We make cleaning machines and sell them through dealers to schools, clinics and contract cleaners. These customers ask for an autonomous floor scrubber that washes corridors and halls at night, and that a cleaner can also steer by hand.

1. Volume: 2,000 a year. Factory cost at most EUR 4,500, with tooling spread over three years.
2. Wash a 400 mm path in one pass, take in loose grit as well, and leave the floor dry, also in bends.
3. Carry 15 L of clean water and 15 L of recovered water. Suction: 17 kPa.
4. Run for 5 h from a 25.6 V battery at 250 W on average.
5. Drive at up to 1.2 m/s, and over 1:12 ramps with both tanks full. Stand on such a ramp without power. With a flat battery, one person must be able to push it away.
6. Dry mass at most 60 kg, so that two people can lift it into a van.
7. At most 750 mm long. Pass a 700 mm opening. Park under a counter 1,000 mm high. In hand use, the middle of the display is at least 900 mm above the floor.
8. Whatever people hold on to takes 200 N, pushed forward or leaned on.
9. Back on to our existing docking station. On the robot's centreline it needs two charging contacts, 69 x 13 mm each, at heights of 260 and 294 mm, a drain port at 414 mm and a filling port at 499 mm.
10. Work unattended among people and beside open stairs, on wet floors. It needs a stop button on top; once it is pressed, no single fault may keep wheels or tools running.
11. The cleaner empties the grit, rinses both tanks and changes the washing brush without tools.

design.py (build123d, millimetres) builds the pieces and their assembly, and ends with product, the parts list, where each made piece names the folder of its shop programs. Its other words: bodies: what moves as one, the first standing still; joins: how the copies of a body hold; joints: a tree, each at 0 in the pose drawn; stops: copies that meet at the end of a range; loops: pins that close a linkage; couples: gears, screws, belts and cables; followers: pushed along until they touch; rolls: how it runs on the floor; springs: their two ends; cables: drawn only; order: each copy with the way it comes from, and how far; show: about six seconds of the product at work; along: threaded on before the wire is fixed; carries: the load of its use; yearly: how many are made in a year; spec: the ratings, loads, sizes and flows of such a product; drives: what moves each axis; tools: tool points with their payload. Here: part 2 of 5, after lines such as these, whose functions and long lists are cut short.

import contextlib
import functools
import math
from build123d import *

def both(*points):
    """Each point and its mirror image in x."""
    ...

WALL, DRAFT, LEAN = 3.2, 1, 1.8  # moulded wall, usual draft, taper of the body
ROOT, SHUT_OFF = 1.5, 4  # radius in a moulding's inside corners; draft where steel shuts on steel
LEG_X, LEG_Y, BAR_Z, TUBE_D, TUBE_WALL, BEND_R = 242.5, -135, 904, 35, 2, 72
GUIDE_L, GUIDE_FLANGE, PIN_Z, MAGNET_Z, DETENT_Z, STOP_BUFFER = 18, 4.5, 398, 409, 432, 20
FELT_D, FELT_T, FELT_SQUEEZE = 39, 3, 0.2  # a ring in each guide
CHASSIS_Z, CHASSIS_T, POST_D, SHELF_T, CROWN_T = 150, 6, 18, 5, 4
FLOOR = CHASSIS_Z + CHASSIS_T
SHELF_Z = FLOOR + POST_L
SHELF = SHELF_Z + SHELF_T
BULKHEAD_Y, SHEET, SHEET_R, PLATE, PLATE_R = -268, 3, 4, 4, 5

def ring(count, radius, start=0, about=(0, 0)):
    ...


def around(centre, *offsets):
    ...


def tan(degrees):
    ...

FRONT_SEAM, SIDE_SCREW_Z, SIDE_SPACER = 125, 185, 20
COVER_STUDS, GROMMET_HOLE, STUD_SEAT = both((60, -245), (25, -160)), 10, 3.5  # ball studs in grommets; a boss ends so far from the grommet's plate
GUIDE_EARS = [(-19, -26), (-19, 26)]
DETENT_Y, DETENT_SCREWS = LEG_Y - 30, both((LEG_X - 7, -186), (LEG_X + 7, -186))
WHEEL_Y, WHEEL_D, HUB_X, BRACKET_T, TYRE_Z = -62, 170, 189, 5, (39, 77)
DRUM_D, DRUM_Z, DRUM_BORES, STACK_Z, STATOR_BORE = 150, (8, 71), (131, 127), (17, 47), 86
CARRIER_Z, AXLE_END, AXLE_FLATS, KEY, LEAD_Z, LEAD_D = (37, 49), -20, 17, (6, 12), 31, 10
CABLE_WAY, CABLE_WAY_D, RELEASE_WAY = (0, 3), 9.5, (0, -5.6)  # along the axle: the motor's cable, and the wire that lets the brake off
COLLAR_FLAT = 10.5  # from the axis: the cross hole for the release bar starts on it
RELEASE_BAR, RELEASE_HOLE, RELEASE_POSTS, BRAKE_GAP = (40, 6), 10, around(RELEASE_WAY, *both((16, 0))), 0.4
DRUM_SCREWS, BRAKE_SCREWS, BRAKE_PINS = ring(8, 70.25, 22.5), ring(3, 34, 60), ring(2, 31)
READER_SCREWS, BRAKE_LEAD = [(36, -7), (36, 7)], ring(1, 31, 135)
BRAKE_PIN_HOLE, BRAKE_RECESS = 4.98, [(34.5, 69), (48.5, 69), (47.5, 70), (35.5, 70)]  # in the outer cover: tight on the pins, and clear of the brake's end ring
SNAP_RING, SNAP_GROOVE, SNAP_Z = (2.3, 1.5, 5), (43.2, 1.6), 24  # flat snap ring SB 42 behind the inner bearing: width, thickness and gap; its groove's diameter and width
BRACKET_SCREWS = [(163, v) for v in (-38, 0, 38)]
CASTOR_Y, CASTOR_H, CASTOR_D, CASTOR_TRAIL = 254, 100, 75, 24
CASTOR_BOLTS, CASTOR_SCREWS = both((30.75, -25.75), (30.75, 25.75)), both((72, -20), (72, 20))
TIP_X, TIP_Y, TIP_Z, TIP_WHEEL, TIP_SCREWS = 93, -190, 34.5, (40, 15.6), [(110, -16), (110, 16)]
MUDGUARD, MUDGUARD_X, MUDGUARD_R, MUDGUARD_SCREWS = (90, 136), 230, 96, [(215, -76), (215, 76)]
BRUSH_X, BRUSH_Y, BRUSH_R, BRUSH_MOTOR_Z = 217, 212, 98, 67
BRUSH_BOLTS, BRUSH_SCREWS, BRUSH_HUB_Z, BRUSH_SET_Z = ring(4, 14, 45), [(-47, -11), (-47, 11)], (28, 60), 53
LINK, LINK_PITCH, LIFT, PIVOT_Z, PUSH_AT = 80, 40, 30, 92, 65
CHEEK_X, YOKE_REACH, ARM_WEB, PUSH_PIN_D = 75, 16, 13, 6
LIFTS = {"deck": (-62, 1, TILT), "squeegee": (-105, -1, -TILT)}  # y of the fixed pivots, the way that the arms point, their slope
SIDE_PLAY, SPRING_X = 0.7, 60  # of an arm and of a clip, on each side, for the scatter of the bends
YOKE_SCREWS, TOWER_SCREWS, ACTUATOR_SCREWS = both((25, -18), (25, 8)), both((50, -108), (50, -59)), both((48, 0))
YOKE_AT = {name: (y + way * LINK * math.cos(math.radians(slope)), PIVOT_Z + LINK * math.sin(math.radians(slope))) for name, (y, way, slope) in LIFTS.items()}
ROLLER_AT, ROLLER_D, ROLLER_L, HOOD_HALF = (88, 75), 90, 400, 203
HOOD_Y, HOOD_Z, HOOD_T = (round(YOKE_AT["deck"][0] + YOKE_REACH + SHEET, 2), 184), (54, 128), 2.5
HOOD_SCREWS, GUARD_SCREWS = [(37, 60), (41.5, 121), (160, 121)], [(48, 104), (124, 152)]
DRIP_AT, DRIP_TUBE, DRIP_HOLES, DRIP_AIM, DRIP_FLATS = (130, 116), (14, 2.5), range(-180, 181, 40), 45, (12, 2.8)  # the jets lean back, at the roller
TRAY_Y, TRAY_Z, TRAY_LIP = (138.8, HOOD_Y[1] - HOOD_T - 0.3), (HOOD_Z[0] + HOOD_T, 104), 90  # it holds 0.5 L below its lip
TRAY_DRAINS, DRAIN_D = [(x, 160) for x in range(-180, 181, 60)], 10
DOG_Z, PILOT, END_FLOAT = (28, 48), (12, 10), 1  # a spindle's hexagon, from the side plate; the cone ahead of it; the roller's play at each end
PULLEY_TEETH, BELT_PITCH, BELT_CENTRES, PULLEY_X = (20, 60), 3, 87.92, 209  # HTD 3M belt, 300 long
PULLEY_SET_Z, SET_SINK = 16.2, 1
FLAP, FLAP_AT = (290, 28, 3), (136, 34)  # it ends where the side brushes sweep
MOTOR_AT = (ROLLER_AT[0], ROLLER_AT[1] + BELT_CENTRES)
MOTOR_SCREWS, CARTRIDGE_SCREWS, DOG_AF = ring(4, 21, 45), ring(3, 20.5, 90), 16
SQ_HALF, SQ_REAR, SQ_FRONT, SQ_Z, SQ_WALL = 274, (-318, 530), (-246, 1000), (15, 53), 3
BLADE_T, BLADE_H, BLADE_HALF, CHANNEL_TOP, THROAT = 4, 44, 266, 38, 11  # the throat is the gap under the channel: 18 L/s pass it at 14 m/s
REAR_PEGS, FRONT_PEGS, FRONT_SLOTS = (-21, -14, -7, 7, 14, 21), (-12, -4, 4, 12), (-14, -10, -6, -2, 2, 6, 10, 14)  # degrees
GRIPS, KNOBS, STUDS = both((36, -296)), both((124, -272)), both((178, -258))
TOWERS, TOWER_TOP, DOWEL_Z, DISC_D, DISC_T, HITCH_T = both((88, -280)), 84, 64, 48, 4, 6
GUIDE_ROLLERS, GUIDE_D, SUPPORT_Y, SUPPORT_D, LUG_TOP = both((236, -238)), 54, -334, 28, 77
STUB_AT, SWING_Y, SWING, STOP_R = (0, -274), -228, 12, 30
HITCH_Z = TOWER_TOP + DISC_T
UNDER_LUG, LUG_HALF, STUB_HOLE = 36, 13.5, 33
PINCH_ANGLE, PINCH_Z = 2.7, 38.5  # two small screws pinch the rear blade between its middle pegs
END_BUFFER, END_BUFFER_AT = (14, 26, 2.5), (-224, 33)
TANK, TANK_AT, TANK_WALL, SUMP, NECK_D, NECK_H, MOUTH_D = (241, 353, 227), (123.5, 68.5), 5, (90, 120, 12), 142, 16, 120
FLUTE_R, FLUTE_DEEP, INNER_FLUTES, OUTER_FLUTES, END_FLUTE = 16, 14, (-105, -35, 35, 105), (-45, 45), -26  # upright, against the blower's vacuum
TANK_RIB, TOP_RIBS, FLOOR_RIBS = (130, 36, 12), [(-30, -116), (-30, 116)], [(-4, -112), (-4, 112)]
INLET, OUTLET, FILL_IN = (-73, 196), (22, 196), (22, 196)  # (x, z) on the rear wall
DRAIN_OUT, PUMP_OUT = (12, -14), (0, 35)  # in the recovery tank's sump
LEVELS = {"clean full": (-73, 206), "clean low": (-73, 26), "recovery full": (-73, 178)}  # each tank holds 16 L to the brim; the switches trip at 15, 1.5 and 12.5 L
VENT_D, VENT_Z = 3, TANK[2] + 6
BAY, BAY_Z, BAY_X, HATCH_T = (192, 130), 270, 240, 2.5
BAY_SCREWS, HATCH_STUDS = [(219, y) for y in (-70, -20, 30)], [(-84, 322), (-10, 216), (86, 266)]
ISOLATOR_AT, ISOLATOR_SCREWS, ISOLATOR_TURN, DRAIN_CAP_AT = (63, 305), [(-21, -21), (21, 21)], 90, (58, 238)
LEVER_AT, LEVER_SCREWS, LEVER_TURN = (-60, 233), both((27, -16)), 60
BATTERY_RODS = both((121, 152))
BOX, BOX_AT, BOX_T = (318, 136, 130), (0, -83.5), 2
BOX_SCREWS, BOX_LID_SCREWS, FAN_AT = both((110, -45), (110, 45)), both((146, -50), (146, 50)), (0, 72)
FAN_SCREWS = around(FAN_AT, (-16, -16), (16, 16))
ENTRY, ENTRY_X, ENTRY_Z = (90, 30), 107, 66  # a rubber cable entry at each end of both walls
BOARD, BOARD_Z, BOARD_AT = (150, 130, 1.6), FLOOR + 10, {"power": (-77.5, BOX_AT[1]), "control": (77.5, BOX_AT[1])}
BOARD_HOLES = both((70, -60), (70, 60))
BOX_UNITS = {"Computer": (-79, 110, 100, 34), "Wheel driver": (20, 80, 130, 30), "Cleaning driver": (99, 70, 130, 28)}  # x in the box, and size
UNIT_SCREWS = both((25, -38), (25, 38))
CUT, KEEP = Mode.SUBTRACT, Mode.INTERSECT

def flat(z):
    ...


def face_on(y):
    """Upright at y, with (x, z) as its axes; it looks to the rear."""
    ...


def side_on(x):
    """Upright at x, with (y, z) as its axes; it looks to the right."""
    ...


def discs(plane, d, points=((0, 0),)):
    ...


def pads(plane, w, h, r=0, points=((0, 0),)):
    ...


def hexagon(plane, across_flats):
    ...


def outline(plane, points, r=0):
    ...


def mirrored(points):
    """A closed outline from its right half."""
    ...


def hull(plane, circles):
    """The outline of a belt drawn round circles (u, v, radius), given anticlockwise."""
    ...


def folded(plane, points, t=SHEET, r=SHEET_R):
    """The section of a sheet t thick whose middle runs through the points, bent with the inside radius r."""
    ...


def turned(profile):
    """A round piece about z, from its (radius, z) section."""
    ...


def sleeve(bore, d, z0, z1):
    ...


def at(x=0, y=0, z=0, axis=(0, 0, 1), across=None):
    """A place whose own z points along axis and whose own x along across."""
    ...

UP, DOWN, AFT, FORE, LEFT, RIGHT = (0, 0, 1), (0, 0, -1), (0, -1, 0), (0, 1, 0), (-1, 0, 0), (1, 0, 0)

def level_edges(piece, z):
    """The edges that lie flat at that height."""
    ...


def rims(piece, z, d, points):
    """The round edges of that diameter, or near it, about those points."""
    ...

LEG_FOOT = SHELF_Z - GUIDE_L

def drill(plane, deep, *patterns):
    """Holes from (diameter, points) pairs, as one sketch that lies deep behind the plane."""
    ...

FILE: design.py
def make_leg_guide():
    """Hangs under a plate; z = 0 is its flange's top."""
    with BuildPart() as guide:
        extrude(hull(Plane.XY, [(*GUIDE_EARS[0], 6.5), (0, 0, 21.2), (*GUIDE_EARS[1], 6.5)]), -GUIDE_FLANGE, taper=DRAFT)
        extrude(discs(flat(-3), 41.6), 3 - GUIDE_L, taper=0.6)
        extrude(discs(flat(-GUIDE_L), TUBE_D + 0.5), GUIDE_L, taper=-0.55, mode=CUT)
        extrude(discs(flat(-FELT_T), FELT_D), FELT_T, taper=-DRAFT, mode=CUT)
        extrude(discs(Plane.XY, 4.5, GUIDE_EARS), -GUIDE_FLANGE, mode=CUT)
    return guide.part


MAGNET_SEAT, MAGNET_HOLE = 12.2, 5.8
LEG_PLUG = [(12, -4), (20.9, -4), (21, 0), (15.2, 0), (14.75, 48), (14, 49), (11.5, 49)]


def make_leg_plug(drilled=True):
    with BuildPart() as plug:
        add(turned(LEG_PLUG))
        if drilled:
            extrude(discs(Plane.XZ, 4, [(0, PIN_Z - LEG_FOOT)]), TUBE_D, both=True, mode=CUT)
            extrude(discs(Plane.XZ, MAGNET_HOLE, [(0, MAGNET_Z - LEG_FOOT)]), TUBE_D, mode=CUT)  # the tube covers the magnet
    return plug.part


def make_detent_bracket():
    """Its own x = 0 lies at the leg; it serves both sides."""
    t = PLATE
    with BuildPart() as bracket:
        extrude(folded(side_on(0), [(-195, SHELF + t / 2), (DETENT_Y, SHELF + t / 2), (DETENT_Y, DETENT_Z + 14)], t, PLATE_R), 14, both=True)
        extrude(drill(face_on(DETENT_Y), 5, (12, [(0, DETENT_Z)]), (8, [(0, MAGNET_Z)])), 10, mode=CUT)
        extrude(discs(flat(SHELF), 4.5, [(x - LEG_X, y) for x, y in DETENT_SCREWS if x > 0]), t, mode=CUT)
    return bracket.part


def make_battery_bar():
    reach = BATTERY_RODS[1][0]
    with BuildPart() as bar:
        extrude(pads(Plane.XY, 2 * reach + 22, 30, 5), PLATE)
        extrude(discs(Plane.XY, 6.6, both((reach, 0))), PLATE, mode=CUT)
    return bar.part


def make_service_plate():
    """It hangs under the shelf, and carries the isolator, the brake lever, the drain hose's end and the hatch."""
    x, top, half, low, face = BAY_X - PLATE / 2, SHELF_Z - PLATE / 2, BAY[0] / 2, BAY_Z - BAY[1] / 2 - 3, side_on(BAY_X)
    with BuildPart() as plate:
        extrude(folded(Plane.XZ, [(BAY_SCREWS[0][0] - 9, top), (x, top), (x, low)], PLATE, 6), half + 2, both=True)
        extrude(outline(face, [(-half - 2, low), (half + 2, low), (half + 2, 340), (52, 368), (52, SHELF), (-half - 2, SHELF)]), -40, mode=KEEP)
        extrude(discs(flat(SHELF_Z), 5.5, BAY_SCREWS), -PLATE, mode=CUT)
        extrude(pads(face, 41, 41, 4, [LEVER_AT]), -PLATE, mode=CUT)
        extrude(drill(face, PLATE, (4, around(ISOLATOR_AT, *ISOLATOR_SCREWS) + around(LEVER_AT, *LEVER_SCREWS)), (GROMMET_HOLE, HATCH_STUDS), (42, [DRAIN_CAP_AT]), (45, [ISOLATOR_AT])), PLATE, mode=CUT)
    return plate.part


BOARD_POSTS = [(x + u - BOX_AT[0], y + v - BOX_AT[1]) for x, y in BOARD_AT.values() for u, v in BOARD_HOLES]


def make_box_tray():
    x, top = BOX[0] / 2 - BOX_T / 2, BOX[2] - BOX_T / 2
    with BuildPart() as tray:
        extrude(folded(Plane.XZ, [(20 - x, top), (-x, top), (-x, BOX_T / 2), (x, BOX_T / 2), (x, top), (x - 20, top)], BOX_T, BOX_T), BOX[1] / 2 - BOX_T, both=True)
        extrude(drill(Plane.XY, 1, (4.5, BOX_SCREWS), (4.2, BOARD_POSTS)), BOX_T + 2, mode=CUT)
        extrude(discs(flat(BOX[2]), 5.4, BOX_LID_SCREWS), -BOX_T, mode=CUT)
        extrude(discs(flat(BOX[2]), 6, [p for p in BOARD_POSTS if abs(p[0]) > x - 20]), -BOX_T, mode=CUT)  # for the driver
        extrude(drill(side_on(-x), 2, (3.4, FAN_SCREWS)), 4, mode=CUT)
        for y, h in ((-13.5, 20), (-6.75, 32), (0, 36), (6.75, 32), (13.5, 20)):  # the fan's grille
            extrude(pads(side_on(-x), 4.4, h, 2.1, around(FAN_AT, (y, 0))), 2, both=True, mode=CUT)
        extrude(pads(side_on(x), 6, 40, 2.9, [(y, FAN_AT[1]) for y in range(-48, 49, 16)]), 2, both=True, mode=CUT)  # vents
    return tray.part


def make_box_cover():
    with BuildPart() as cover:
        extrude(pads(flat(BOX[2]), BOX[0] + 6, BOX[1] - 4 * BOX_T, 2), BOX_T)
        extrude(discs(flat(BOX[2]), 4.5, BOX_LID_SCREWS + [p for x, *_ in BOX_UNITS.values() for p in around((x, 0), *UNIT_SCREWS)]), BOX_T, mode=CUT)
    return cover.part


def make_box_wall():
    """The front wall; turned round, it is the rear one. It goes on once all is plugged in, and its lip sheds drips."""
    y, top = (BOX[1] - BOX_T) / 2, BOX[2] + 1.5 * BOX_T
    with BuildPart() as wall:
        extrude(folded(side_on(0), [(y, 0), (y, top), (y - 24, top)], BOX_T, BOX_T), BOX[0] / 2, both=True)
        extrude(pads(face_on(y), *ENTRY, 3, both((ENTRY_X, ENTRY_Z))), BOX_T, both=True, mode=CUT)
        extrude(discs(flat(top), 4.5, [p for p in BOX_LID_SCREWS if p[1] > 0]), BOX_T, both=True, mode=CUT)
    return wall.part


def circuit_board():
    with BuildPart() as board:
        extrude(pads(Plane.XY, *BOARD[:2]), BOARD[2])
        extrude(discs(Plane.XY, 3.2, BOARD_HOLES), BOARD[2], mode=CUT)
    return board.part


def make_power_board():
    return circuit_board()


def make_control_board():
    return circuit_board()


# ======== Wheel drives
AXLE = [(0, AXLE_END), (9, AXLE_END), (10, AXLE_END + 1), (10, 24), (13, 24), (13, CARRIER_Z[0]), (10, CARRIER_Z[0]), (10, 57), (9.5, 57.5), (7.49, 57.5), (7.49, 67.5), (7, 68), (0, 68)]
CARRIER = [(10.5, CARRIER_Z[0]), (40.5, CARRIER_Z[0]), (40.5, STACK_Z[0]), (42.5, STACK_Z[0]), (STATOR_BORE / 2 - 0.02, STACK_Z[0] + 0.5), (STATOR_BORE / 2 - 0.02, STACK_Z[1]), (44.5, STACK_Z[1]),
           (44.5, CARRIER_Z[1]), (9.975, CARRIER_Z[1]), (9.975, CARRIER_Z[0] + 0.5)]
DRUM = [(DRUM_BORES[0] / 2 + 0.5, DRUM_Z[0]), (DRUM_D / 2, DRUM_Z[0]), (DRUM_D / 2, DRUM_Z[1] - 0.5), (DRUM_D / 2 - 0.5, DRUM_Z[1]), (DRUM_BORES[1] / 2, DRUM_Z[1]), (DRUM_BORES[1] / 2, STACK_Z[1]), (DRUM_BORES[0] / 2, STACK_Z[1]), (DRUM_BORES[0] / 2, DRUM_Z[0] + 0.5)]
INNER_COVER = [(18, 4), (22, 4), (22.6, 9.5), (27, 9.5), (31, 4), (74.3, 4), (74.8, 4.5), (74.8, DRUM_Z[0]), (DRUM_BORES[0] / 2 - 0.03, DRUM_Z[0]), (DRUM_BORES[0] / 2 - 0.03, 9.5), (64.9, 10), (34, 10), (30.2, 14), (26, 14), (26, 26.2), (25.5, 26.7), (21.3, 26.7), (20.99, 26.4), (20.99, 12), (17.5, 12), (17.5, 4.5)]
OUTER_COVER = [(0, 75), (0, 70), (12.2, 70), (12.5, 68), (15.99, 68), (15.99, 59.5), (16.5, 59), (20, 59), (20.4, 69), (62.9, 69), (DRUM_BORES[1] / 2 - 0.03, 69.5), (DRUM_BORES[1] / 2 - 0.03, DRUM_Z[1]), (74.8, DRUM_Z[1]), (74.8, 74.5), (74.3, 75)]


def make_wheel_axle():
    with BuildPart() as axle:  # M20 x 1.5 with two flats
        add(turned(AXLE))
        end = flat(AXLE_END)
        extrude(pads(end, 6, 20, points=both((AXLE_FLATS / 2 + 3, 0))), 0.4 - AXLE_END, mode=CUT)
        extrude(discs(end, CABLE_WAY_D, [CABLE_WAY]), LEAD_Z + LEAD_D / 2 + 0.2 - AXLE_END, mode=CUT)
        extrude(discs(face_on(CABLE_WAY[1]), LEAD_D, [(0, LEAD_Z)]), -15, mode=CUT)
        extrude(discs(end, 4.2, [RELEASE_WAY]), LEAD_Z - 2 - AXLE_END, mode=CUT)
        extrude(discs(end, 5, [RELEASE_WAY]), 14, mode=CUT)  # for the cable adjuster
        extrude(pads(flat(AXLE[4][1]), 6, 20, points=[(COLLAR_FLAT + 3, 0)]), CARRIER_Z[0] - AXLE[4][1], mode=CUT)
        extrude(discs(side_on(0), RELEASE_HOLE, [(RELEASE_WAY[1], LEAD_Z)]), 15, both=True, mode=CUT)
        extrude(pads(face_on(6.5), KEY[0], KEY[1], KEY[0] / 2 - 0.01, [(0, CARRIER_Z[0] + 1 + KEY[1] / 2)]), -6, mode=CUT)
    return axle.part


def make_release_bar():
    """It lies across the axle and is screwed on the two posts of the brake's armature; the release wire's threaded end goes in its middle."""
    length, side = RELEASE_BAR
    with BuildPart() as bar:
        extrude(pads(side_on(0), side, side), length / 2, both=True)
        extrude(drill(Plane.XY, side, (3.2, [(x, 0) for x, _ in RELEASE_POSTS]), (3, [(0, 0)])), 2 * side, mode=CUT)
    return bar.part


HUB_SLEEVE = [(10.02, 0), (20, 0), (20, 2.5), (19.5, 3), (12.5, 3), (12.5, 11), (12.1, 12), (10.5, 12), (10.02, 11.5)]


def make_hub_sleeve():
    """The axle's nut clamps it between bracket and bearing, so that its flange takes the wheel's moment. The seal runs on it."""
    return turned(HUB_SLEEVE)


def make_axle_key():
    with BuildPart() as key:
        extrude(pads(face_on(6.5), KEY[0] - 0.02, KEY[1] - 0.1, KEY[0] / 2 - 0.02, [(0, CARRIER_Z[0] + 1 + KEY[1] / 2)]), -6)
    return key.part


def make_stator_carrier():
    with BuildPart() as carrier:
        add(turned(CARRIER))
        extrude(pads(flat(CARRIER_Z[0]), KEY[0], 12.8, points=[(0, 6.4)]), 12, mode=CUT)
        extrude(drill(flat(CARRIER_Z[0]), 0, (4.5, BRAKE_SCREWS), (6, BRAKE_LEAD), (7, RELEASE_POSTS)), 12, mode=CUT)
        extrude(discs(flat(CARRIER_Z[0]), 3, READER_SCREWS), 8.5, mode=CUT)
    return carrier.part


def make_wheel_drum():
    with BuildPart() as drum:
        add(turned(DRUM))
        for z, way in zip(DRUM_Z, (1, -1)):
            extrude(discs(flat(z), 4, DRUM_SCREWS), way * 10, mode=CUT)
    return drum.part


def make_inner_cover():
    with BuildPart() as cover:
        add(turned(INNER_COVER))
        extrude(discs(flat(SNAP_Z), SNAP_GROOVE[0]), SNAP_GROOVE[1], mode=CUT)
        extrude(discs(Plane.XY, 4.5, DRUM_SCREWS), 10, mode=CUT)
    return cover.part


def make_outer_cover():
    with BuildPart() as cover:
        add(turned(OUTER_COVER))
        add(turned(BRAKE_RECESS), mode=CUT)
        extrude(drill(flat(66), 0, (4.5, DRUM_SCREWS), (BRAKE_PIN_HOLE, BRAKE_PINS)), 10, mode=CUT)
    return cover.part


def make_tyre():
    with BuildPart() as tyre:
        add(sleeve(DRUM_D + 0.1, WHEEL_D, *TYRE_Z))
        fillet(tyre.edges().filter_by(GeomType.CIRCLE).sort_by(SortBy.RADIUS)[-2:], 4)
    return tyre.part


def make_wheel_bracket():
    """For the right wheel, with y = 0 at the axle; turned round, it serves the left one."""
    x, z, half = HUB_X - BRACKET_T / 2, CHASSIS_Z - BRACKET_T / 2, 55
    with BuildPart() as bracket:
        extrude(folded(Plane.XZ, [(140, z), (x, z), (x, 10)], BRACKET_T, 6.5), half, both=True)
        with BuildSketch(side_on(130)):
            with Locations((0, WHEEL_D / 2)):
                Circle(half)
                Rectangle(2 * half, 100, align=(Align.CENTER, Align.MIN))
        extrude(amount=70, mode=KEEP)
        with BuildSketch(side_on(170)):  # takes the axle by its flats
            with Locations((0, WHEEL_D / 2)):
                Circle(10.15)
                Rectangle(AXLE_FLATS + 0.2, 24, mode=KEEP)
        extrude(amount=30, mode=CUT)
        extrude(discs(flat(CHASSIS_Z), 6.6, BRACKET_SCREWS), -BRACKET_T, mode=CUT)
    return bracket.part


def make_castor_bracket():
    t, top, low = PLATE, CHASSIS_Z - PLATE / 2, CASTOR_H + PLATE / 2
    with BuildPart() as bracket:
        extrude(folded(Plane.XZ, [(-84, top), (-50, top), (-50, low), (50, low), (50, top), (84, top)], t, PLATE_R), 35, both=True)
        extrude(discs(flat(CASTOR_H), 8.5, CASTOR_BOLTS), t, mode=CUT)
        extrude(discs(flat(CHASSIS_Z), 6.6, CASTOR_SCREWS), -t, mode=CUT)
    return bracket.part


def make_tip_bracket():
    """For the right side, with y = 0 at its wheel; turned round, it serves the left one. Its leg's outer face lies at TIP_X."""
    x, top, half = TIP_X - PLATE / 2, CHASSIS_Z - PLATE / 2, 25
    with BuildPart() as bracket:
        extrude(folded(Plane.XZ, [(TIP_SCREWS[0][0] + 8, top), (x, top), (x, 10)], PLATE, PLATE_R), half, both=True)
        with BuildSketch(side_on(80)):
            Polygon(*mirrored([(12, TIP_Z - 12), (half, 120), (half, CHASSIS_Z)]), align=None)
        extrude(amount=50, mode=KEEP)
        extrude(discs(side_on(TIP_X), 6.2, [(0, TIP_Z)]), -PLATE, mode=CUT)
        extrude(discs(flat(CHASSIS_Z), 6.6, TIP_SCREWS), -PLATE, mode=CUT)
    return bracket.part


@functools.cache
def mudguard_body(wall):
    with BuildPart() as body:
        extrude(pads(flat(FLOOR - wall), MUDGUARD[0] - 2 * wall, MUDGUARD[1] + 20, points=[(MUDGUARD_X, 0)]), 30 + wall, taper=2)
        extrude(discs(side_on(0), 2 * (MUDGUARD_R - wall), [(0, WHEEL_D / 2)]), 300, mode=KEEP)
    return body.part


def make_mudguard():
    """It closes the chassis over the right wheel, with y = 0 at the axle; turned round, it serves the left one."""
    with BuildPart() as guard:
        add(mudguard_body(0))
        extrude(pads(flat(FLOOR), MUDGUARD[0] + 2, MUDGUARD[1], 4, [(MUDGUARD_X, 0)]), 2.5, taper=2)
        extrude(pads(flat(FLOOR), 18, 2 * MUDGUARD_SCREWS[1][1] + 14, 6, [(MUDGUARD_SCREWS[1][0], 0)]), 2.5, taper=2)
        add(mudguard_body(2), mode=CUT)
        extrude(discs(flat(FLOOR), 4.5, MUDGUARD_SCREWS), 3, mode=CUT)
    return guard.part


# ======== Side brush drives
def make_brush_bracket():
    top, low = CHASSIS_Z - SHEET / 2, BRUSH_MOTOR_Z - SHEET / 2
    with BuildPart() as bracket:
        extrude(folded(Plane.XZ, [(-57, top), (-26, top), (-26, low), (20, low)]), 20, both=True)
        extrude(drill(flat(BRUSH_MOTOR_Z), SHEET, (3.4, BRUSH_BOLTS), (22.2, [(0, 0)])), SHEET, mode=CUT)
        extrude(discs(flat(CHASSIS_Z), 5.5, BRUSH_SCREWS), -SHEET, mode=CUT)
    return bracket.part


def make_brush_hub():
    low, top = BRUSH_HUB_Z
    with BuildPart() as hub:
        extrude(hexagon(flat(low), DOG_AF), top - low)
        extrude(discs(flat(top), 8), -14, mode=CUT)
        extrude(discs(flat(low), 5), 11, mode=CUT)
        extrude(discs(face_on(0), 4, [(0, BRUSH_SET_Z)]), 12, mode=CUT)
    return hub.part


# ======== Lifts
def make_pivot_tower():
    x, top, ys = CHEEK_X + SHEET / 2, CHASSIS_Z - SHEET / 2, [y for y, *_ in LIFTS.values()]
    middle, length, foot = sum(ys) / 2, ys[0] - ys[1] + 30, PIVOT_Z - LINK_PITCH / 2 - 14
    with BuildPart() as tower:
        extrude(folded(face_on(middle), [(-x, foot), (-x, top), (x, top), (x, foot)]), length / 2, both=True)
        extrude(pads(side_on(0), length, 200, 8, [(middle, foot + 100)]), 100, both=True, mode=KEEP)
        extrude(discs(side_on(0), 8.2, [(y, PIVOT_Z + s * LINK_PITCH / 2) for y in ys for s in (-1, 1)]), 100, both=True, mode=CUT)
        extrude(discs(flat(CHASSIS_Z), 5.5, TOWER_SCREWS), -SHEET, mode=CUT)
    return tower.part


ARM_X = CHEEK_X - 1 - SIDE_PLAY


def make_lift_arm():
    x, top, end, deep = ARM_X - SHEET / 2, ARM_WEB + SHEET / 2, 9, 11
    with BuildPart() as arm:
        extrude(folded(face_on(LINK / 2), [(-x, -deep), (-x, top), (x, top), (x, -deep)]), LINK / 2 + end, both=True)
        extrude(pads(side_on(0), LINK + 2 * end, 100, 6, [(LINK / 2, 50 - deep)]), 100, both=True, mode=KEEP)
        extrude(discs(side_on(0), 10, [(0, 0), (LINK, 0)]), 100, both=True, mode=CUT)
        extrude(pads(flat(ARM_WEB), 14, 26, 6, around((0, PUSH_AT + 1), (0, 0), *ACTUATOR_SCREWS)), SHEET, mode=CUT)  # the actuator's rod and its shoulder screws
    return arm.part


def make_lift_yoke():
    x, web, half = CHEEK_X + SHEET / 2, YOKE_REACH + SHEET / 2, LINK_PITCH / 2 + 12
    with BuildPart() as yoke:
        extrude(folded(Plane.XY, [(-x, -12), (-x, web), (x, web), (x, -12)]), half, both=True)
        extrude(pads(side_on(0), 100, 2 * half, 8, [(38, 0)]), 100, both=True, mode=KEEP)
        extrude(discs(side_on(0), 8.2, [(0, -LINK_PITCH / 2), (0, LINK_PITCH / 2)]), 100, both=True, mode=CUT)
        extrude(discs(face_on(YOKE_REACH), 5.5, YOKE_SCREWS), -SHEET, mode=CUT)
    return yoke.part


CLIP_X = CHEEK_X + SHEET + SIDE_PLAY
ROD_HALF = [(4, CLIP_X), (3, CLIP_X), (3, CLIP_X + 0.8), (4, CLIP_X + 0.8), (4, CLIP_X + 3), (3.5, CLIP_X + 3.5), (0, CLIP_X + 3.5)]


def make_pivot_rod():
    return turned([(r, -z) for r, z in ROD_HALF[::-1]] + ROD_HALF)  # grooves for DIN 6799 clips


def spring_ends(name):
    """From the lower fixed rod to the upper moving one, so that it pulls the tool down."""
    return Vector(0, LIFTS[name][0], PIVOT_Z - LINK_PITCH / 2), Vector(0, YOKE_AT[name][0], YOKE_AT[name][1] + LINK_PITCH / 2)


SPRING_D, SPRING_WIRE, SPRING_FREE = 10, 1.2, 54
SPRING_L = {name: round((spring_ends(name)[1] - spring_ends(name)[0]).length - 8, 2) for name in LIFTS}


def make_deck_spring():
    return sleeve(SPRING_D - 2 * SPRING_WIRE, SPRING_D, 0, SPRING_L["deck"])


def make_squeegee_spring():
    return sleeve(SPRING_D - 2 * SPRING_WIRE, SPRING_D, 0, SPRING_L["squeegee"])


# ======== Brush deck
def hood_section():
    """(y, z) round the extrusion: three screw lands, a thick rear wall, and a floor, a ledge and a rib for the tray."""
    (rear, front), (low, top), t, land, ledge, rib = HOOD_Y, HOOD_Z, HOOD_T, HOOD_SCREWS[2][0], FLAP_AT[0], TRAY_Z[1] + 0.3
    return [(rear - 5, low), (rear + 7, low), (rear + 7, 63), (rear + t, 68), (rear + t, 78), (rear + 5, 81), (rear + 5, 113), (rear + 11, 116), (rear + 11, top - t),
            (land - 6, top - t), (land - 6, 115.5), (land + 6, 115.5), (land + 6, top - t), (front - t, top - t), (front - t, rib + t), (front - 8, rib + t), (front - 8, rib), (front - t, rib),
            (front - t, low + t), (ledge + t, low + t), (ledge + t, low + 8), (ledge, low + 8), (ledge, low), (front, low), (front, top), (rear, top), (rear, 66), (rear - 5, 66)]


HOOD_YOKE_SCREWS = around((0, YOKE_AT["deck"][1]), *YOKE_SCREWS)


def make_deck_hood():
    with BuildPart() as hood:
        extrude(outline(side_on(0), hood_section()), HOOD_HALF, both=True)
        for side in (-1, 1):
            extrude(discs(side_on(side * HOOD_HALF), 5, HOOD_SCREWS), -side * 14, mode=CUT)
        extrude(discs(face_on(HOOD_Y[0]), 5, HOOD_YOKE_SCREWS), -12, mode=CUT)
        extrude(discs(flat(HOOD_Z[0]), DRAIN_D, TRAY_DRAINS), HOOD_T, mode=CUT)
    return hood.part


def make_deck_flap():
    """It closes the gap under the tray, so that the roller throws grit up into it."""
    w, h, t = FLAP
    with BuildPart() as flap:
        extrude(pads(face_on(FLAP_AT[0]), w, h, points=[(0, FLAP_AT[1] + h / 2)]), t)
    return flap.part


def side_plate(x, front, *patterns):
    y = ROLLER_AT[0]
    with BuildPart() as plate:
        extrude(outline(side_on(x), [(29, 52), (y - 28, 52), (y - 20, 46), (y + 20, 46), (y + 28, 52), *front, (29, HOOD_Z[1])], 3), SHEET)
        extrude(drill(side_on(x), 0, (5.5, HOOD_SCREWS), (24, [ROLLER_AT]), (4.5, around(ROLLER_AT, *CARTRIDGE_SCREWS)), *patterns), SHEET, mode=CUT)
    return plate.part


def make_drive_plate():
    x, front, top = -HOOD_HALF - SHEET, HOOD_Y[1], HOOD_Z[1]
    with BuildPart() as plate:
        add(side_plate(x, [(front - 12, 52), (front, 62), (front, top), (132, top), (132, 176), (114, 194), (64, 194), (55, 185), (55, top)], (4, GUARD_SCREWS)))
        with BuildSketch(side_on(x)):  # takes the drip bar by its flats
            with Locations(DRIP_AT):
                Circle(DRIP_TUBE[0] / 2 + 0.1)
                Rectangle(DRIP_FLATS[0] + 0.2, 20, rotation=-DRIP_AIM, mode=KEEP)
        extrude(amount=SHEET, mode=CUT)
        extrude(pads(side_on(x), 4.5, 7.5, 2.2, around(MOTOR_AT, *MOTOR_SCREWS)), SHEET, mode=CUT)  # slots to tighten the belt
        extrude(pads(side_on(x), 22.3, 25.3, 11, [MOTOR_AT]), SHEET, mode=CUT)
    return plate.part


def make_idler_plate():
    """It leaves the end of the tray's channel open."""
    y, z = TRAY_Y[0] - 1.3, TRAY_Z[1] + 1.5
    return side_plate(HOOD_HALF, [(y, 52), (y, z), (HOOD_Y[1], z), (HOOD_Y[1], HOOD_Z[1])], (12.4, [DRIP_AT]))


CARTRIDGE = [(14.5, 0), (25, 0), (25, 6), (17, 6), (17, 25.5), (16.5, 26), (13.5, 26), (13, 25.5), (13, 19), (12, 19), (12, 16), (14, 16), (14, 0.5)]


def make_roller_cartridge():
    with BuildPart() as housing:  # two 6001 bearings and a 15 x 26 x 7 seal
        add(turned(CARTRIDGE))
        extrude(discs(Plane.XY, 4, CARTRIDGE_SCREWS), 6, mode=CUT)
    return housing.part


def spindle_section(tail):
    return [(0, -tail), (4.5, -tail), (5, 0.5 - tail), (5, -4), (5.5, -4), (6, -3.5), (6, -1.2), (4.5, -1.2), (4.5, 0), (6, 0), (6, 16), (7, 16), (7.5, 17.5), (7.5, DOG_Z[0]), (0, DOG_Z[0])]


SPINDLE_TAILS = {"drive": 29, "idler": 6}


DOG_NOSE = [(PILOT[0] / 4, DOG_Z[1] + PILOT[1]), (PILOT[0] / 2, DOG_Z[1] + 3), (PILOT[0] / 2, DOG_Z[1]), (9.5, DOG_Z[1] - 3.5)]


def spindle(tail):
    """A cone finds the roller's bore, and the hexagon's chamfered corners then find its funnel."""
    with BuildPart() as dog:
        extrude(hexagon(flat(DOG_Z[0]), DOG_AF), DOG_NOSE[0][1] - DOG_Z[0])
        add(turned([(0, DOG_NOSE[0][1]), *DOG_NOSE, (DOG_NOSE[-1][0], DOG_Z[0]), (0, DOG_Z[0])]), mode=KEEP)
    with BuildPart() as shaft:
        add(turned(spindle_section(tail)))
        add(dog.part)
    return shaft.part


DIMPLE_AT, DIMPLE_D = (5, 0, HOOD_HALF - PULLEY_X - PULLEY_SET_Z), 4.2


def make_drive_spindle():
    with BuildPart() as shaft:
        add(spindle(SPINDLE_TAILS["drive"]))
        with Locations(at(*DIMPLE_AT, RIGHT)):  # seat of the pulley's set screw
            add(turned([(0, -SET_SINK - DIMPLE_D / 2 * tan(31)), (DIMPLE_D / 2, -SET_SINK), (DIMPLE_D / 2, 1), (0, 1)]), mode=CUT)
    return shaft.part


def make_idler_spindle():
    return spindle(SPINDLE_TAILS["idler"])


@functools.cache
def guard_body(wall):
    with BuildPart() as body:
        extrude(hull(side_on(-HOOD_HALF - SHEET + wall), [(*ROLLER_AT, 34.5 - wall), (*MOTOR_AT, 28.5 - wall)]), -30, taper=DRAFT)
        fillet(body.edges().group_by(Axis.X)[0], 4 - wall)
    return body.part


def make_belt_guard():
    face = side_on(-HOOD_HALF - SHEET)
    with BuildPart() as guard:
        add(guard_body(0))
        extrude(pads(face, 20, 12, 5, [(y + math.copysign(4, ROLLER_AT[0] - y), z) for y, z in GUARD_SCREWS]), -3)
        add(guard_body(2), mode=CUT)
        extrude(discs(face, 4.5, GUARD_SCREWS), -3, mode=CUT)
    return guard.part


@functools.cache
def tray_body(wall):
    with BuildPart() as body:
        extrude(pads(flat(TRAY_Z[1] + wall), 2 * (HOOD_HALF - 0.6 - wall), TRAY_Y[1] - TRAY_Y[0] - 2 * wall, 5 - wall, [(0, sum(TRAY_Y) / 2)]), TRAY_Z[0] - TRAY_Z[1], taper=DRAFT)
    return body.part


def tray_mouth():
    """The roller throws grit in here."""
    with BuildPart() as mouth:
        extrude(outline(face_on(150), mirrored([(188, TRAY_LIP), (192, TRAY_Z[1] + 1)])), 20)
    return mouth.part


def make_debris_tray():
    """It draws out to the right by its grip, which is too wide to enter the hood. A bump under it drops into the hood's last hole."""
    (rear, front), (low, top) = TRAY_Y, TRAY_Z
    with BuildPart() as tray:
        add(tray_body(0))
        extrude(pads(flat(top), 8, front - rear - 10, points=[(HOOD_HALF + 1, (rear + front) / 2)]), -2.5, taper=2)
        extrude(pads(flat(top), 26, front - rear + 6, 3, [(HOOD_HALF + 13.3, (rear + front) / 2 + 3)]), -2.5, taper=2)
        extrude(pads(flat(top - 1), 2.6, front - rear - 2, 1, [(HOOD_HALF + 24.6, (rear + front) / 2 + 3)]), -14, taper=DRAFT)  # for a finger
        extrude(discs(flat(low), DRAIN_D - 0.4, TRAY_DRAINS[-1:]), -0.7, taper=65)
        add(tray_body(2), mode=CUT)
        add(tray_mouth(), mode=CUT)
        extrude(pads(flat(low), 1.6, 9, points=[(x + u, y) for x, y in TRAY_DRAINS[:-1] for u in (-3.6, 0, 3.6)]), 2.5, taper=2, mode=CUT)  # the water runs off
    return tray.part


DRIP_ENDS = (-HOOD_HALF - DRIP_FLATS[1], HOOD_HALF)


def make_drip_bar():
    (d, wall), (left, right) = DRIP_TUBE, DRIP_ENDS
    with BuildPart() as bar:
        extrude(discs(side_on(left), d), right - left)
        extrude(discs(side_on(left), d - 2 * wall), right - left, mode=CUT)
        for x, way in ((left, 1), (right, -1)):
            extrude(discs(side_on(x), 10), way * 10, mode=CUT)  # M10 x 1
        extrude(pads(side_on(left), 2, d, points=both((DRIP_FLATS[0] / 2 + 1, 0))), DRIP_FLATS[1], mode=CUT)  # the flats aim the jets
        extrude(discs(Plane.XY, 1.5, [(x, 0) for x in DRIP_HOLES]), -d, mode=CUT)
    return bar.part

# ======== Squeegee
def crescent(z, inset, half, corner):
    with BuildSketch(flat(z)) as sketch:
        with Locations((0, sum(SQ_REAR))):
            Circle(SQ_REAR[1] - inset)
        with Locations((0, sum(SQ_FRONT))):
            Circle(SQ_FRONT[1] + inset, mode=CUT)
        with Locations((0, -260)):
            Rectangle(2 * half, 160, mode=KEEP)
        fillet(sketch.vertices(), corner)
    return sketch.sketch


def radial(arc, angles, inset, z, w, h, deep, draft=2):
    """Blocks square to an arc, w wide and h high from z, centred inset inside it; they narrow upward, as draft."""
    with BuildPart() as blocks:
        for a in angles:
            extrude(pads(Plane(Pos(0, sum(arc), z) * Rot(0, 0, a) * Pos(0, inset - arc[1])), w, deep), h, taper=draft)
    return blocks.part


@functools.cache
def carrier_body(wall):
    low, top = SQ_Z
    with BuildPart() as body:
        extrude(crescent(low - wall, wall, SQ_HALF - wall, 7 - wall), top - low, taper=0.55)
        fillet(body.edges().group_by(Axis.Z)[-1], 3.6 - wall)
        extrude(pads(flat(top - 8 - wall), 44 - 2 * wall, 44 - 2 * wall, 9 - wall, both((TOWERS[1][0] - 5, TOWERS[1][1] - 1))), TOWER_TOP - top + 8, taper=DRAFT)
        fillet(body.edges(Select.NEW), ROOT + wall)
        if wall:
            fillet(level_edges(body, TOWER_TOP - wall), ROOT)
    return body.part


def peg_notches():
    return [radial(arc, pegs, inset, SQ_Z[0] - 0.5, 13, 7, 8, SHUT_OFF) for arc, pegs, inset in ((SQ_REAR, REAR_PEGS, 1), (SQ_FRONT, FRONT_PEGS, -1))]


PINCH_SCREWS = [Pos(0, sum(SQ_REAR), PINCH_Z) * Rot(0, 0, side * PINCH_ANGLE) * at(y=(PINCH_Z - SQ_Z[0]) * tan(0.55) - SQ_REAR[1], axis=AFT) for side in (-1, 1)]
END_BUFFERS = [at(side * (SQ_HALF - (END_BUFFER_AT[1] - SQ_Z[0]) * tan(0.55)), *END_BUFFER_AT, (side, 0, tan(0.55))) for side in (-1, 1)]


def make_squeegee_carrier(drilled=True):
    low, top = SQ_Z
    with BuildPart() as carrier:
        add(carrier_body(0))
        extrude(pads(flat(UNDER_LUG), 2 * LUG_HALF, 32, 4, [(0, SUPPORT_Y + 2)]), LUG_TOP - UNDER_LUG, taper=DRAFT)  # lug of the support wheel
        loft([pads(flat(z), 2 * (LUG_HALF + (UNDER_LUG - z) * tan(SHUT_OFF)), 1 + proud, points=[(0, SQ_REAR[0] + (1 - proud) / 2)]) for z, proud in ((low, 0.2), (UNDER_LUG, 0.6))])
        extrude(discs(flat(top - 1), 15, STUDS), 13, taper=2)
        add(carrier_body(SQ_WALL), mode=CUT)
        extrude(pads(flat(UNDER_LUG), 20, 26, 2, [(0, SUPPORT_Y + 2)]), LUG_TOP - UNDER_LUG - 3.5, taper=DRAFT, mode=CUT)
        extrude(discs(flat(DOWEL_Z - 9), 14, TOWERS), TOWER_TOP - DOWEL_Z + 7, taper=-0.6)  # bosses
        extrude(discs(flat(top - 12), 11.2, GUIDE_ROLLERS), 12.5, taper=-0.6)
        fillet(rims(carrier, top - SQ_WALL, 11.4, GUIDE_ROLLERS) + rims(carrier, top, 15, STUDS) + rims(carrier, TOWER_TOP - SQ_WALL, 14.5, TOWERS), ROOT)
        extrude(discs(flat(top + 0.5), 5.6, GUIDE_ROLLERS), -9, mode=CUT)
        extrude(discs(flat(top - SQ_WALL), 6.6, GRIPS + KNOBS + STUDS + [(0, SUPPORT_Y)]), 30, taper=-0.55, mode=CUT)
        extrude(discs(flat(TOWER_TOP), 6.4, TOWERS), -30, taper=-0.55, mode=CUT)
        add(peg_notches(), mode=CUT)
        if drilled:
            extrude(discs(flat(low), STUB_HOLE, [STUB_AT]), 80, mode=CUT)
            extrude(discs(face_on(-310), 10.1, [(x, DOWEL_Z) for x, _ in TOWERS]), -41, mode=CUT)
            with Locations(*PINCH_SCREWS):
                Cylinder(1.5, 8, mode=CUT)
    return carrier.part


CHANNEL_INSET, CHANNEL_WALL, PEG_Z, PEG_H = SQ_WALL + BLADE_T, 2.8, SQ_Z[0] + 1, 4


@functools.cache
def channel_body(wall):
    """An open trough; its belly hangs low between the blades."""
    with BuildPart() as body:
        extrude(crescent(PEG_Z, CHANNEL_INSET + wall, BLADE_HALF - wall, 4 - wall), CHANNEL_TOP - PEG_Z + wall, taper=0.55 - wall / 2.5)
        loft([crescent(z, CHANNEL_INSET + wall + inset, BLADE_HALF - wall - inset, 4 - wall) for z, inset in ((PEG_Z, 0), (THROAT + wall, 2))])
    return body.part


def hose_stub():
    """For 32 mm hose; its foot blends into the channel's floor."""
    floor, d = THROAT + CHANNEL_WALL - 0.1, 32.5
    with BuildPart() as stub:
        extrude(discs(flat(floor), d), TOWER_TOP - floor, taper=0.55)
        extrude(discs(flat(floor), d + 2 * ROOT + 0.4), -0.5)
        fillet(rims(stub, floor, d, [(0, 0)]).sort_by(SortBy.RADIUS)[0], ROOT)
    return stub.part


def make_squeegee_channel():
    """It wedges both blades into the carrier, and keeps the air fast on its way along the floor to the hose."""
    bosses, seat = GRIPS + KNOBS + STUDS, SQ_Z[1] - SQ_WALL
    with BuildPart() as channel:
        add(channel_body(0))
        add(radial(SQ_REAR, REAR_PEGS, 4.5, PEG_Z, 10, PEG_H, 8))
        add(radial(SQ_FRONT, FRONT_PEGS, -4.5, PEG_Z, 10, PEG_H, 8))
        add(channel_body(CHANNEL_WALL), mode=CUT)
        with Locations(STUB_AT):
            add(hose_stub())
        extrude(discs(flat(THROAT), 27.5, [STUB_AT]), TOWER_TOP - THROAT, taper=0.55, mode=CUT)
        extrude(discs(flat(THROAT + 1), 15, bosses), seat - THROAT - 1, taper=0.55)
        fillet(rims(channel, THROAT + CHANNEL_WALL, 15, bosses), ROOT)
        extrude(discs(flat(seat), 8.1, bosses), -12, taper=0.52, mode=CUT)
        extrude(discs(flat(THROAT), 9.5, bosses), seat - THROAT - 14.5, taper=DRAFT, mode=CUT)
    return channel.part


BLADES = {"rear": (SQ_REAR, SQ_REAR[1] - CHANNEL_INSET, REAR_PEGS, ()), "front": (SQ_FRONT, SQ_FRONT[1] + SQ_WALL, FRONT_PEGS, FRONT_SLOTS)}  # arc, inner radius, pegs, slots
PEG_HOLE, BLADE_SLOT = (11, PEG_H + 1), (5, 7)


def blade_angle(radius):
    return math.degrees(math.asin(BLADE_HALF / (radius + BLADE_T)))


def blade(arc, radius, pegs, slots):
    half = blade_angle(radius)
    with BuildPart() as strip:
        revolve(pads(Plane(Pos(0, sum(arc)) * Rot(0, 0, -90 - half) * Rot(90, 0, 0)), BLADE_T, BLADE_H, points=[(radius + BLADE_T / 2, BLADE_H / 2)]), Axis((0, sum(arc), 0), UP), 2 * half)
        for angles, z, (w, h) in ((pegs, PEG_Z - 0.5, PEG_HOLE), (slots, 0, BLADE_SLOT)):
            for a in angles:
                extrude(pads(Plane(Pos(0, sum(arc), z) * Rot(0, 0, a) * Pos(0, -radius)), w, 20), h, mode=CUT)
    return strip.part


def make_rear_blade():
    return blade(*BLADES["rear"])


def make_front_blade():
    return blade(*BLADES["front"])


def make_hitch_plate():
    (x, y), face = TOWERS[1], flat(HITCH_Z)
    with BuildPart() as hitch:
        extrude(hull(face, [(-x, y, 22), (x, y, 22), (26, SWING_Y, 17), (-26, SWING_Y, 17)]), HITCH_T)
        extrude(drill(face, 0, (6.6, TOWERS), (42, [STUB_AT]), (14, [(0, SWING_Y)])), HITCH_T, mode=CUT)
        with BuildSketch(face):  # its ends stop the swing
            with BuildLine() as path:
                CenterArc((0, SWING_Y), STOP_R, -SWING + 0.4, 2 * SWING - 0.8)
            SlotArc(path.line.edge(), 8.9)
        extrude(amount=HITCH_T, mode=CUT)
    return hitch.part


HITCH_DISC = [(3.3, 0), (DISC_D / 2 - 1, 0), (DISC_D / 2, 1), (DISC_D / 2, DISC_T - 1), (DISC_D / 2 - 1, DISC_T), (3.3, DISC_T)]
SWING_BUSH = [(5.05, -2), (20, -2), (20, 0), (7.04, 0), (6.97, 7.3), (6.5, 7.8), (5.14, 7.8)]
GUIDE_ROLLER = [(2.6, 0), (6.4, 0), (7.6, 6.5), (GUIDE_D / 2 - 3.2, 6.5), (GUIDE_D / 2 - 3, 0), (GUIDE_D / 2, 0), (GUIDE_D / 2 - 0.15, 7.5), (GUIDE_D / 2 - 2, 9.5), (5.1, 9.5), (5, 5.7), (2.6, 5.7)]


def make_hitch_disc():
    return turned(HITCH_DISC)


def make_swing_bush():
    return turned(SWING_BUSH)


def make_guide_roller():
    return turned(GUIDE_ROLLER)


SWING_WEB_Y, SWING_TOP = YOKE_AT["squeegee"][0] - YOKE_REACH - SHEET, HITCH_Z - 2
SWING_SCREWS = around((0, YOKE_AT["squeegee"][1]), *YOKE_SCREWS[:2])


def make_swing_bracket():
    t = PLATE
    with BuildPart() as bracket:
        extrude(folded(side_on(0), [(SWING_WEB_Y - t / 2, 48), (SWING_WEB_Y - t / 2, SWING_TOP - t / 2), (SWING_Y - 17, SWING_TOP - t / 2)], t, PLATE_R), 40, both=True)
        extrude(discs(face_on(SWING_WEB_Y), 5, SWING_SCREWS), t, mode=CUT)
        extrude(drill(flat(SWING_TOP), t, (8.2, [(0, SWING_Y)]), (5, [(STOP_R, SWING_Y)])), t, mode=CUT)
    return bracket.part


# ======== Tanks
@functools.cache
def tank_body(wall):
    w, l, h = TANK
    out = FLUTE_R - FLUTE_DEEP
    flutes = [*((-w / 2 - out, y) for y in INNER_FLUTES), *((w / 2 + out, y) for y in OUTER_FLUTES), (END_FLUTE, -l / 2 - out), (END_FLUTE, l / 2 + out)]
    with BuildPart() as body:
        with BuildSketch(flat(wall)) as foot:
            Rectangle(w - 2 * wall, l - 2 * wall)
            fillet(foot.vertices().group_by(Axis.X)[-1], 72 - wall)
            fillet(foot.vertices().group_by(Axis.X)[0], 20 - wall)
            with Locations(*flutes):
                Circle(FLUTE_R + wall, mode=CUT)
            fillet([v for v in foot.vertices() if any(abs(math.dist((v.X, v.Y), p) - FLUTE_R - wall) < 0.01 for p in flutes) and (abs(v.X) > w / 2 - wall - 0.01 or abs(v.Y) > l / 2 - wall - 0.01)], 12 - wall)
        extrude(amount=h - 2 * wall)
        fillet(body.edges().group_by(Axis.Z)[0] + body.edges().group_by(Axis.Z)[-1], 9 - wall)
        long, wide, high = TANK_RIB
        for sketch, rise, mode in (
            (pads(flat(wall), SUMP[0] - 2 * wall, SUMP[1] - 2 * wall, 20 - wall), -SUMP[2], Mode.ADD),
            (discs(flat(h - wall), NECK_D - 2 * wall), NECK_H, Mode.ADD),
            (pads(flat(h - wall), long - 2 * wall, wide - 2 * wall, 14 - wall, TOP_RIBS), high, Mode.ADD),
            (pads(flat(wall), long + 30 + 2 * wall, wide - 12 + 2 * wall, 10 + wall, FLOOR_RIBS), high, CUT),  # the water runs round their ends
        ):
            extrude(sketch, rise, mode=mode)
            new = body.edges(Select.LAST).filter_by(Plane.XY).sort_by(Axis.Z, reverse=rise < 0)
            root, tip = ([e for e in new if abs(e.center().Z - end.center().Z) < 0.01] for end in (new[0], new[-1]))
            convex, concave = (tip, root) if mode == Mode.ADD else (root, tip)
            fillet(convex, 6 - wall)
            fillet(concave, 1.5 + wall)
    return body.part


# Fittings: in the sump at (x, y), and in an end wall (+y or -y) at (x, z). The clean tank stands turned round, so that its +y wall faces the rear.
FITTING_HOLES = {"Water spigot": 12, "Level switch": 16, "Air spigot": 32, "Drain spigot": 32}
SUMP_PORTS = {"clean": [("Water spigot", (0, 0))], "recovery": [("Water spigot", PUMP_OUT), ("Drain spigot", DRAIN_OUT)]}
WALL_PORTS = {"clean": [("Water spigot", 1, FILL_IN), ("Level switch", 1, LEVELS["clean full"]), ("Level switch", 1, LEVELS["clean low"])],
              "recovery": [("Air spigot", -1, INLET), ("Air spigot", -1, OUTLET), ("Level switch", 1, LEVELS["recovery full"])]}


def tank(kind):
    with BuildPart() as piece:
        add(tank_body(0))
        add(tank_body(TANK_WALL), mode=CUT)
        extrude(discs(flat(TANK[2]), MOUTH_D), NECK_H + 1, mode=CUT)
        for fitting, point in SUMP_PORTS[kind]:
            extrude(discs(Plane.XY, FITTING_HOLES[fitting], [point]), -SUMP[2] - 1, mode=CUT)
        for fitting, way, point in WALL_PORTS[kind]:
            extrude(discs(face_on(way * TANK[1] / 2), FITTING_HOLES[fitting], [point]), 10, both=True, mode=CUT)
    return piece.part


def make_clean_tank():
    with BuildPart() as piece:
        add(tank("clean"))
        extrude(discs(side_on(NECK_D / 2 + 1), VENT_D, [(0, VENT_Z)]), -TANK_WALL - 2, mode=CUT)  # breather in the neck
    return piece.part


def make_recovery_tank():
    return tank("recovery")


AIR_SPIGOT = [(13.2, -18), (15.2, -18), (15.7, -17), (15.9, 0), (22, 0), (22, 3), (16.2, 3), (15.9, 29), (15, 31), (12.7, 31)]
DRAIN_SPIGOT = [(13.2, -4), (15.4, -4), (15.85, -3.5), *AIR_SPIGOT[3:]]
WATER_SPIGOT = [(3.2, -4), (5.4, -4), (5.85, -3.5), (5.9, 0), (12, 0), (12, 3), (4.95, 3), (4.8, 17), (4.2, 20), (2.95, 20)]


def make_air_spigot():
    return turned(AIR_SPIGOT)  # spin-welded; takes 32 mm hose


def make_drain_spigot():
    return turned(DRAIN_SPIGOT)  # spin-welded; it ends below the sump's floor, so that the sludge runs out


def make_water_spigot():
    return turned(WATER_SPIGOT)  # spin-welded; takes 9 mm hose


def make_tank_cap():
    """z = 0 lies on the neck; the soft skirt seals in the mouth."""
    r = MOUTH_D / 2
    with BuildPart() as cap:
        revolve(outline(Plane.XZ, [(0, 0), (r - 3, 0), (r - 2.6, -12), (r - 0.8, -12), (r + 0.5, -5), (r + 0.6, 0), (r + 9, 0), (r + 8.8, 3), (0, 3)]), Axis.Z)
        extrude(pads(flat(2), 70, 4, 1.5), 11, taper=2)  # grip
    return cap.part


# ======== Standard parts
CAP_HEADS = {3: (5.5, 3, 2.5), 4: (7, 4, 3), 5: (8.5, 5, 4), 6: (10, 6, 5), 8: (13, 8, 6)}  # across, high, key
BUTTON_HEADS = {3: (5.7, 1.65, 2), 4: (7.6, 2.2, 2.5), 5: (9.5, 2.75, 3), 6: (10.5, 3.3, 4)}
PAN_HEADS = {3.5: (6.6, 2.9), 4.2: (8, 3.5)}
LOCK_NUTS, THIN_NUTS = {6: (10, 5.2, 7), 8: (13, 6.8, 9.2)}, {8: (13, 4), 12: (18, 6), 20: (30, 10)}
BEARINGS, BALL_RIB, CLIPS = {6001: (12, 28, 8), 6002: (15, 32, 9), 6004: (20, 42, 12)}, 0.8, {6: (12, 0.7), 9: (18.5, 1.1)}


def shank(d, length):
    return [(0, -length), (0.39 * d, -length), (d / 2, 0.11 * d - length), (d / 2, 0)]


def socket_screw(section, key, deep):
    with BuildPart() as screw:
        add(turned(section))
        extrude(hexagon(flat(section[-1][1]), key), -deep, mode=CUT)
    return screw.part


def make_cap_screw(d, length):
    across, high, key = CAP_HEADS[d]
    return socket_screw([*shank(d, length), (across / 2, 0), (across / 2, 0.9 * high), (0.45 * across, high), (0, high)], key, 0.55 * high)


def make_button_screw(d, length):
    across, high, key = BUTTON_HEADS[d]
    return socket_screw([*shank(d, length), (across / 2, 0), (across / 2, 0.15 * high), (0.44 * across, 0.42 * high), (0.22 * across, high), (0, high)], key, 0.6 * high)


def make_countersunk_screw(d, length):
    return socket_screw([*shank(d, length)[:3], (d / 2, -0.62 * d), (1.12 * d, 0), (0, 0)], 2.5, 1.5)


def make_set_screw(d, length):
    return socket_screw([*shank(d, length), (0, 0)], d / 2, 2)


def make_tapping_screw(d, length):
    across, high = PAN_HEADS[d]
    with BuildPart() as screw:
        add(turned([(0, -length), (0.1 * d, -length), (d / 2, 0.8 * d - length), (d / 2, 0), (across / 2, 0), (across / 2, 0.58 * high), (across / 3, high), (0, high)]))
        for w, h in ((d, 0.9), (0.9, d)):
            extrude(pads(flat(high), w, h), -high / 2, mode=CUT)
    return screw.part


def make_shoulder_screw(d, length, thread, thread_length, head, high):
    """z = 0 is the shoulder's foot."""
    return socket_screw([*shank(thread, thread_length), (d / 2 - 0.02, 0), (d / 2 - 0.02, length), (head / 2, length), (head / 2, length + high), (0, length + high)], d / 2, high / 2)


def make_nut(d, across, high):
    with BuildPart() as nut:
        extrude(hexagon(Plane.XY, across), high)
        extrude(discs(Plane.XY, d), high, mode=CUT)
    return nut.part


def make_lock_nut(d):
    across, high, top = LOCK_NUTS[d]
    with BuildPart() as nut:
        add(make_nut(d, across, high))
        add(sleeve(d, 0.94 * across, high, top))
    return nut.part


def make_pin(d, length):
    return turned([(0, 0), (0.4 * d, 0), (d / 2, 0.1 * d), (d / 2, length - 0.1 * d), (0.4 * d, length), (0, length)])


def make_spring_pin(d, length):
    """Its slot looks toward +x."""
    r, wall = d / 2, 0.2 * d
    with BuildPart() as pin:
        add(turned([(r - wall, 0), (r - wall / 2, 0), (r, wall), (r, length - wall), (r - wall / 2, length), (r - wall, length)]))
        extrude(pads(Plane.XY, d, 0.12 * d, points=[(r, 0)]), length, mode=CUT)
    return pin.part


def make_threaded_rod(d, length):
    return turned([*shank(d, length), (0, 0)])


def make_sleeve(bore, d, z0, z1):
    return sleeve(bore, d, z0, z1)


def make_clinch_nut():
    return turned([(2, -0.9), (2.7, -0.9), (2.7, 0), (3.95, 0), (3.95, 2), (2, 2)])


def make_clip(groove):
    """It opens toward +x."""
    d, t = CLIPS[groove]
    with BuildPart() as clip:
        add(sleeve(groove, d, 0, t))
        extrude(outline(Plane.XY, [(0, -0.43 * groove), (d, -0.43 * groove), (d, 0.43 * groove), (0, 0.43 * groove)]), t, mode=CUT)
    return clip.part


def make_snap_ring():
    (wide, t, gap), d = SNAP_RING, SNAP_GROOVE[0]
    with BuildPart() as clip:
        add(sleeve(d - 2 * wide, d, 0, t))
        extrude(pads(Plane.XY, d / 2, gap, points=[(d / 2, 0)]), t, mode=CUT)
    return clip.part


def make_inner_ring(size):
    bore, d, wide = BEARINGS[size]
    r, race = bore / 2, bore / 2 + 0.16 * (d - bore)
    balls = [(race, wide / 3), (race + BALL_RIB, wide / 3), (race + BALL_RIB, 2 * wide / 3), (race, 2 * wide / 3)]
    return turned([(r + 0.3, 0), (race, 0), *balls, (race, wide), (r + 0.3, wide), (r, wide - 0.3), (r, 0.3)])


def make_outer_ring(size):
    bore, d, wide = BEARINGS[size]
    r, race = d / 2, bore / 2 + 0.16 * (d - bore) + 0.25
    groove = [(race, 2 * wide / 3 + 0.05), (race + BALL_RIB, 2 * wide / 3 + 0.05), (race + BALL_RIB, wide / 3 - 0.05), (race, wide / 3 - 0.05)]
    return turned([(race, 0), (r - 0.3, 0), (r, 0.3), (r, wide - 0.3), (r - 0.3, wide), (race, wide), *groove])


def make_shaft_seal(bore, d):
    return turned([(bore / 2, 2), (bore / 2 + 1.5, 0), (d / 2, 0), (d / 2, 7), (d / 2 - 1.5, 7), (d / 2 - 1.5, 2), (bore / 2 + 2, 2), (bore / 2 + 1.5, 5), (bore / 2, 4)])


def make_flanged_bush():
    return turned([(4.03, 0), (7.5, 0), (7.5, -1), (5, -1), (5, -5.5), (4.03, -5.5)])


def make_buffer(d, high, thread, stud, tapped=0):
    """A rubber buffer on z = 0 with its stud below, and a tapped hole in its top if it has one."""
    top = [(thread / 2, high), (thread / 2, high - tapped), (0, high - tapped)] if tapped else [(0, high)]
    return turned([*shank(thread, stud), (d / 2, 0), (d / 2, high), *top])


def make_spacer_bolt():
    with BuildPart() as bolt:
        extrude(hexagon(Plane.XY, 7), SIDE_SPACER)
        add(make_threaded_rod(4, 8))
        extrude(discs(flat(SIDE_SPACER), 4), -11, mode=CUT)
    return bolt.part


def make_ring_terminal():
    with BuildPart() as tag:
        extrude(hull(Plane.XY, [(0, 0, 4.5), (0, -14, 2.5)]), 0.8)
        extrude(pads(Plane.XY, 5, 8, points=[(0, -12)]), 4.5)
        extrude(discs(Plane.XY, 4.3), 1, mode=CUT)
    return tag.part


def make_knob(d, high, thread, stud, lobes):
    with BuildPart() as knob:
        add(turned([*shank(thread, stud), (0.33 * d, 0), (0.33 * d, 0.4 * high), (d / 2, 0.55 * high), (d / 2, high - 2), (d / 2 - 2, high), (0, high)] if lobes < 8 else [*shank(thread, stud), (d / 2, 0), (d / 2 - 0.5, high - 2), (d / 2 - 2.5, high), (0, high)]))
        extrude(discs(flat(0.35 * high), 1.7 * d / lobes, ring(lobes, d / 2 + 0.4 * d / lobes)), high, mode=CUT)
    return knob.part


def make_hitch_screw():
    with BuildPart() as screw:
        add(socket_screw([*shank(6, 35), (20, 0), (20, 4), (19, 5), (0, 5)], 4, 3))
        extrude(discs(Plane.XY, 2, ring(30, 20.4)), 5, mode=CUT)
    return screw.part


def make_knurled_nut():
    with BuildPart() as nut:
        add(turned([(3, 0), (9, 0), (9, 1), (13, 2), (13, 7), (12, 8), (3, 8)]))
        extrude(discs(Plane.XY, 1.6, ring(24, 13.3)), 8, mode=CUT)
    return nut.part


CROSS_DOWEL = (10, 33, 22.5)  # across, long, from its face to the thread


def make_cross_dowel():
    d, length, thread_at = CROSS_DOWEL
    with BuildPart() as dowel:
        add(socket_screw([(0, -length), (d / 2, -length), (d / 2, -0.5), (d / 2 - 0.5, 0), (0, 0)], 3, 3))
        extrude(discs(face_on(0), 6, [(0, -thread_at)]), d, both=True, mode=CUT)
    return dowel.part


def make_wheel_stator():
    with BuildPart() as stator:
        add(sleeve(STATOR_BORE, 120, *STACK_Z))
        add(sleeve(96, 115, STACK_Z[0] - 5, STACK_Z[1] + 5))  # windings
        extrude(discs(flat(STACK_Z[0]), 2.5, ring(27, 59.8)), STACK_Z[1] - STACK_Z[0], mode=CUT)
    return stator.part


def make_wheel_magnets():
    return sleeve(121, DRUM_BORES[0] - 0.1, *STACK_Z)


BRAKE_D, BRAKE_Z, DISC_Z = 93.5, (CARRIER_Z[1], 60.2), (64.3, 67.8)


def make_wheel_brake():
    r, end = BRAKE_D / 2, DISC_Z[1] + 0.9
    with BuildPart() as brake:
        add(turned([(24, BRAKE_Z[0]), (r, BRAKE_Z[0]), (r, end), (36, end), (36, DISC_Z[1] + 0.1), (r - 1.8, DISC_Z[1] + 0.1), (r - 1.8, BRAKE_Z[1]), (24, BRAKE_Z[1])]))
        extrude(discs(flat(BRAKE_Z[0]), 4, BRAKE_SCREWS), 10, mode=CUT)
    return brake.part


def make_brake_armature():
    """The brake's springs press it on the disc; the coil, or a pull on its two posts, draws it back."""
    r, low, foot = BRAKE_D / 2 - 1.9, BRAKE_Z[1] + BRAKE_GAP, LEAD_Z + RELEASE_BAR[1] / 2
    with BuildPart() as armature:
        add(turned([(12, 53), (23.9, 53), (23.9, low), (r, low), (r, DISC_Z[0] - 0.05), (21.2, DISC_Z[0] - 0.05), (21.2, 57), (12, 57)]))
        extrude(discs(flat(foot), 6, RELEASE_POSTS), 54 - foot)
        extrude(discs(flat(foot), 3, RELEASE_POSTS), 9, mode=CUT)
    return armature.part


def make_wave_washer():
    return sleeve(15.4, 20, AXLE[8][1], 59)


def make_cable_adjuster():
    return turned([(1.1, -10), (2.5, -10), (2.5, 0), (3, 0), (3, 10), (2.3, 10), (2.3, 3), (1.1, 3)])


def make_brake_disc():
    with BuildPart() as disc:
        add(sleeve(42, BRAKE_D - 4.5, *DISC_Z))
        extrude(discs(flat(DISC_Z[0]), 5.3, BRAKE_PINS), 4, mode=CUT)
    return disc.part


READER_Z = 18


def make_encoder_reader():
    with BuildPart() as reader:
        extrude(pads(flat(READER_Z), 7, 21, 2, [(READER_SCREWS[0][0], 0)]), CARRIER_Z[0] - READER_Z)
        add(sleeve(80, 100, 0, 40), mode=CUT)
        extrude(discs(Plane.XY, 3.4, READER_SCREWS), 40, mode=CUT)
    return reader.part
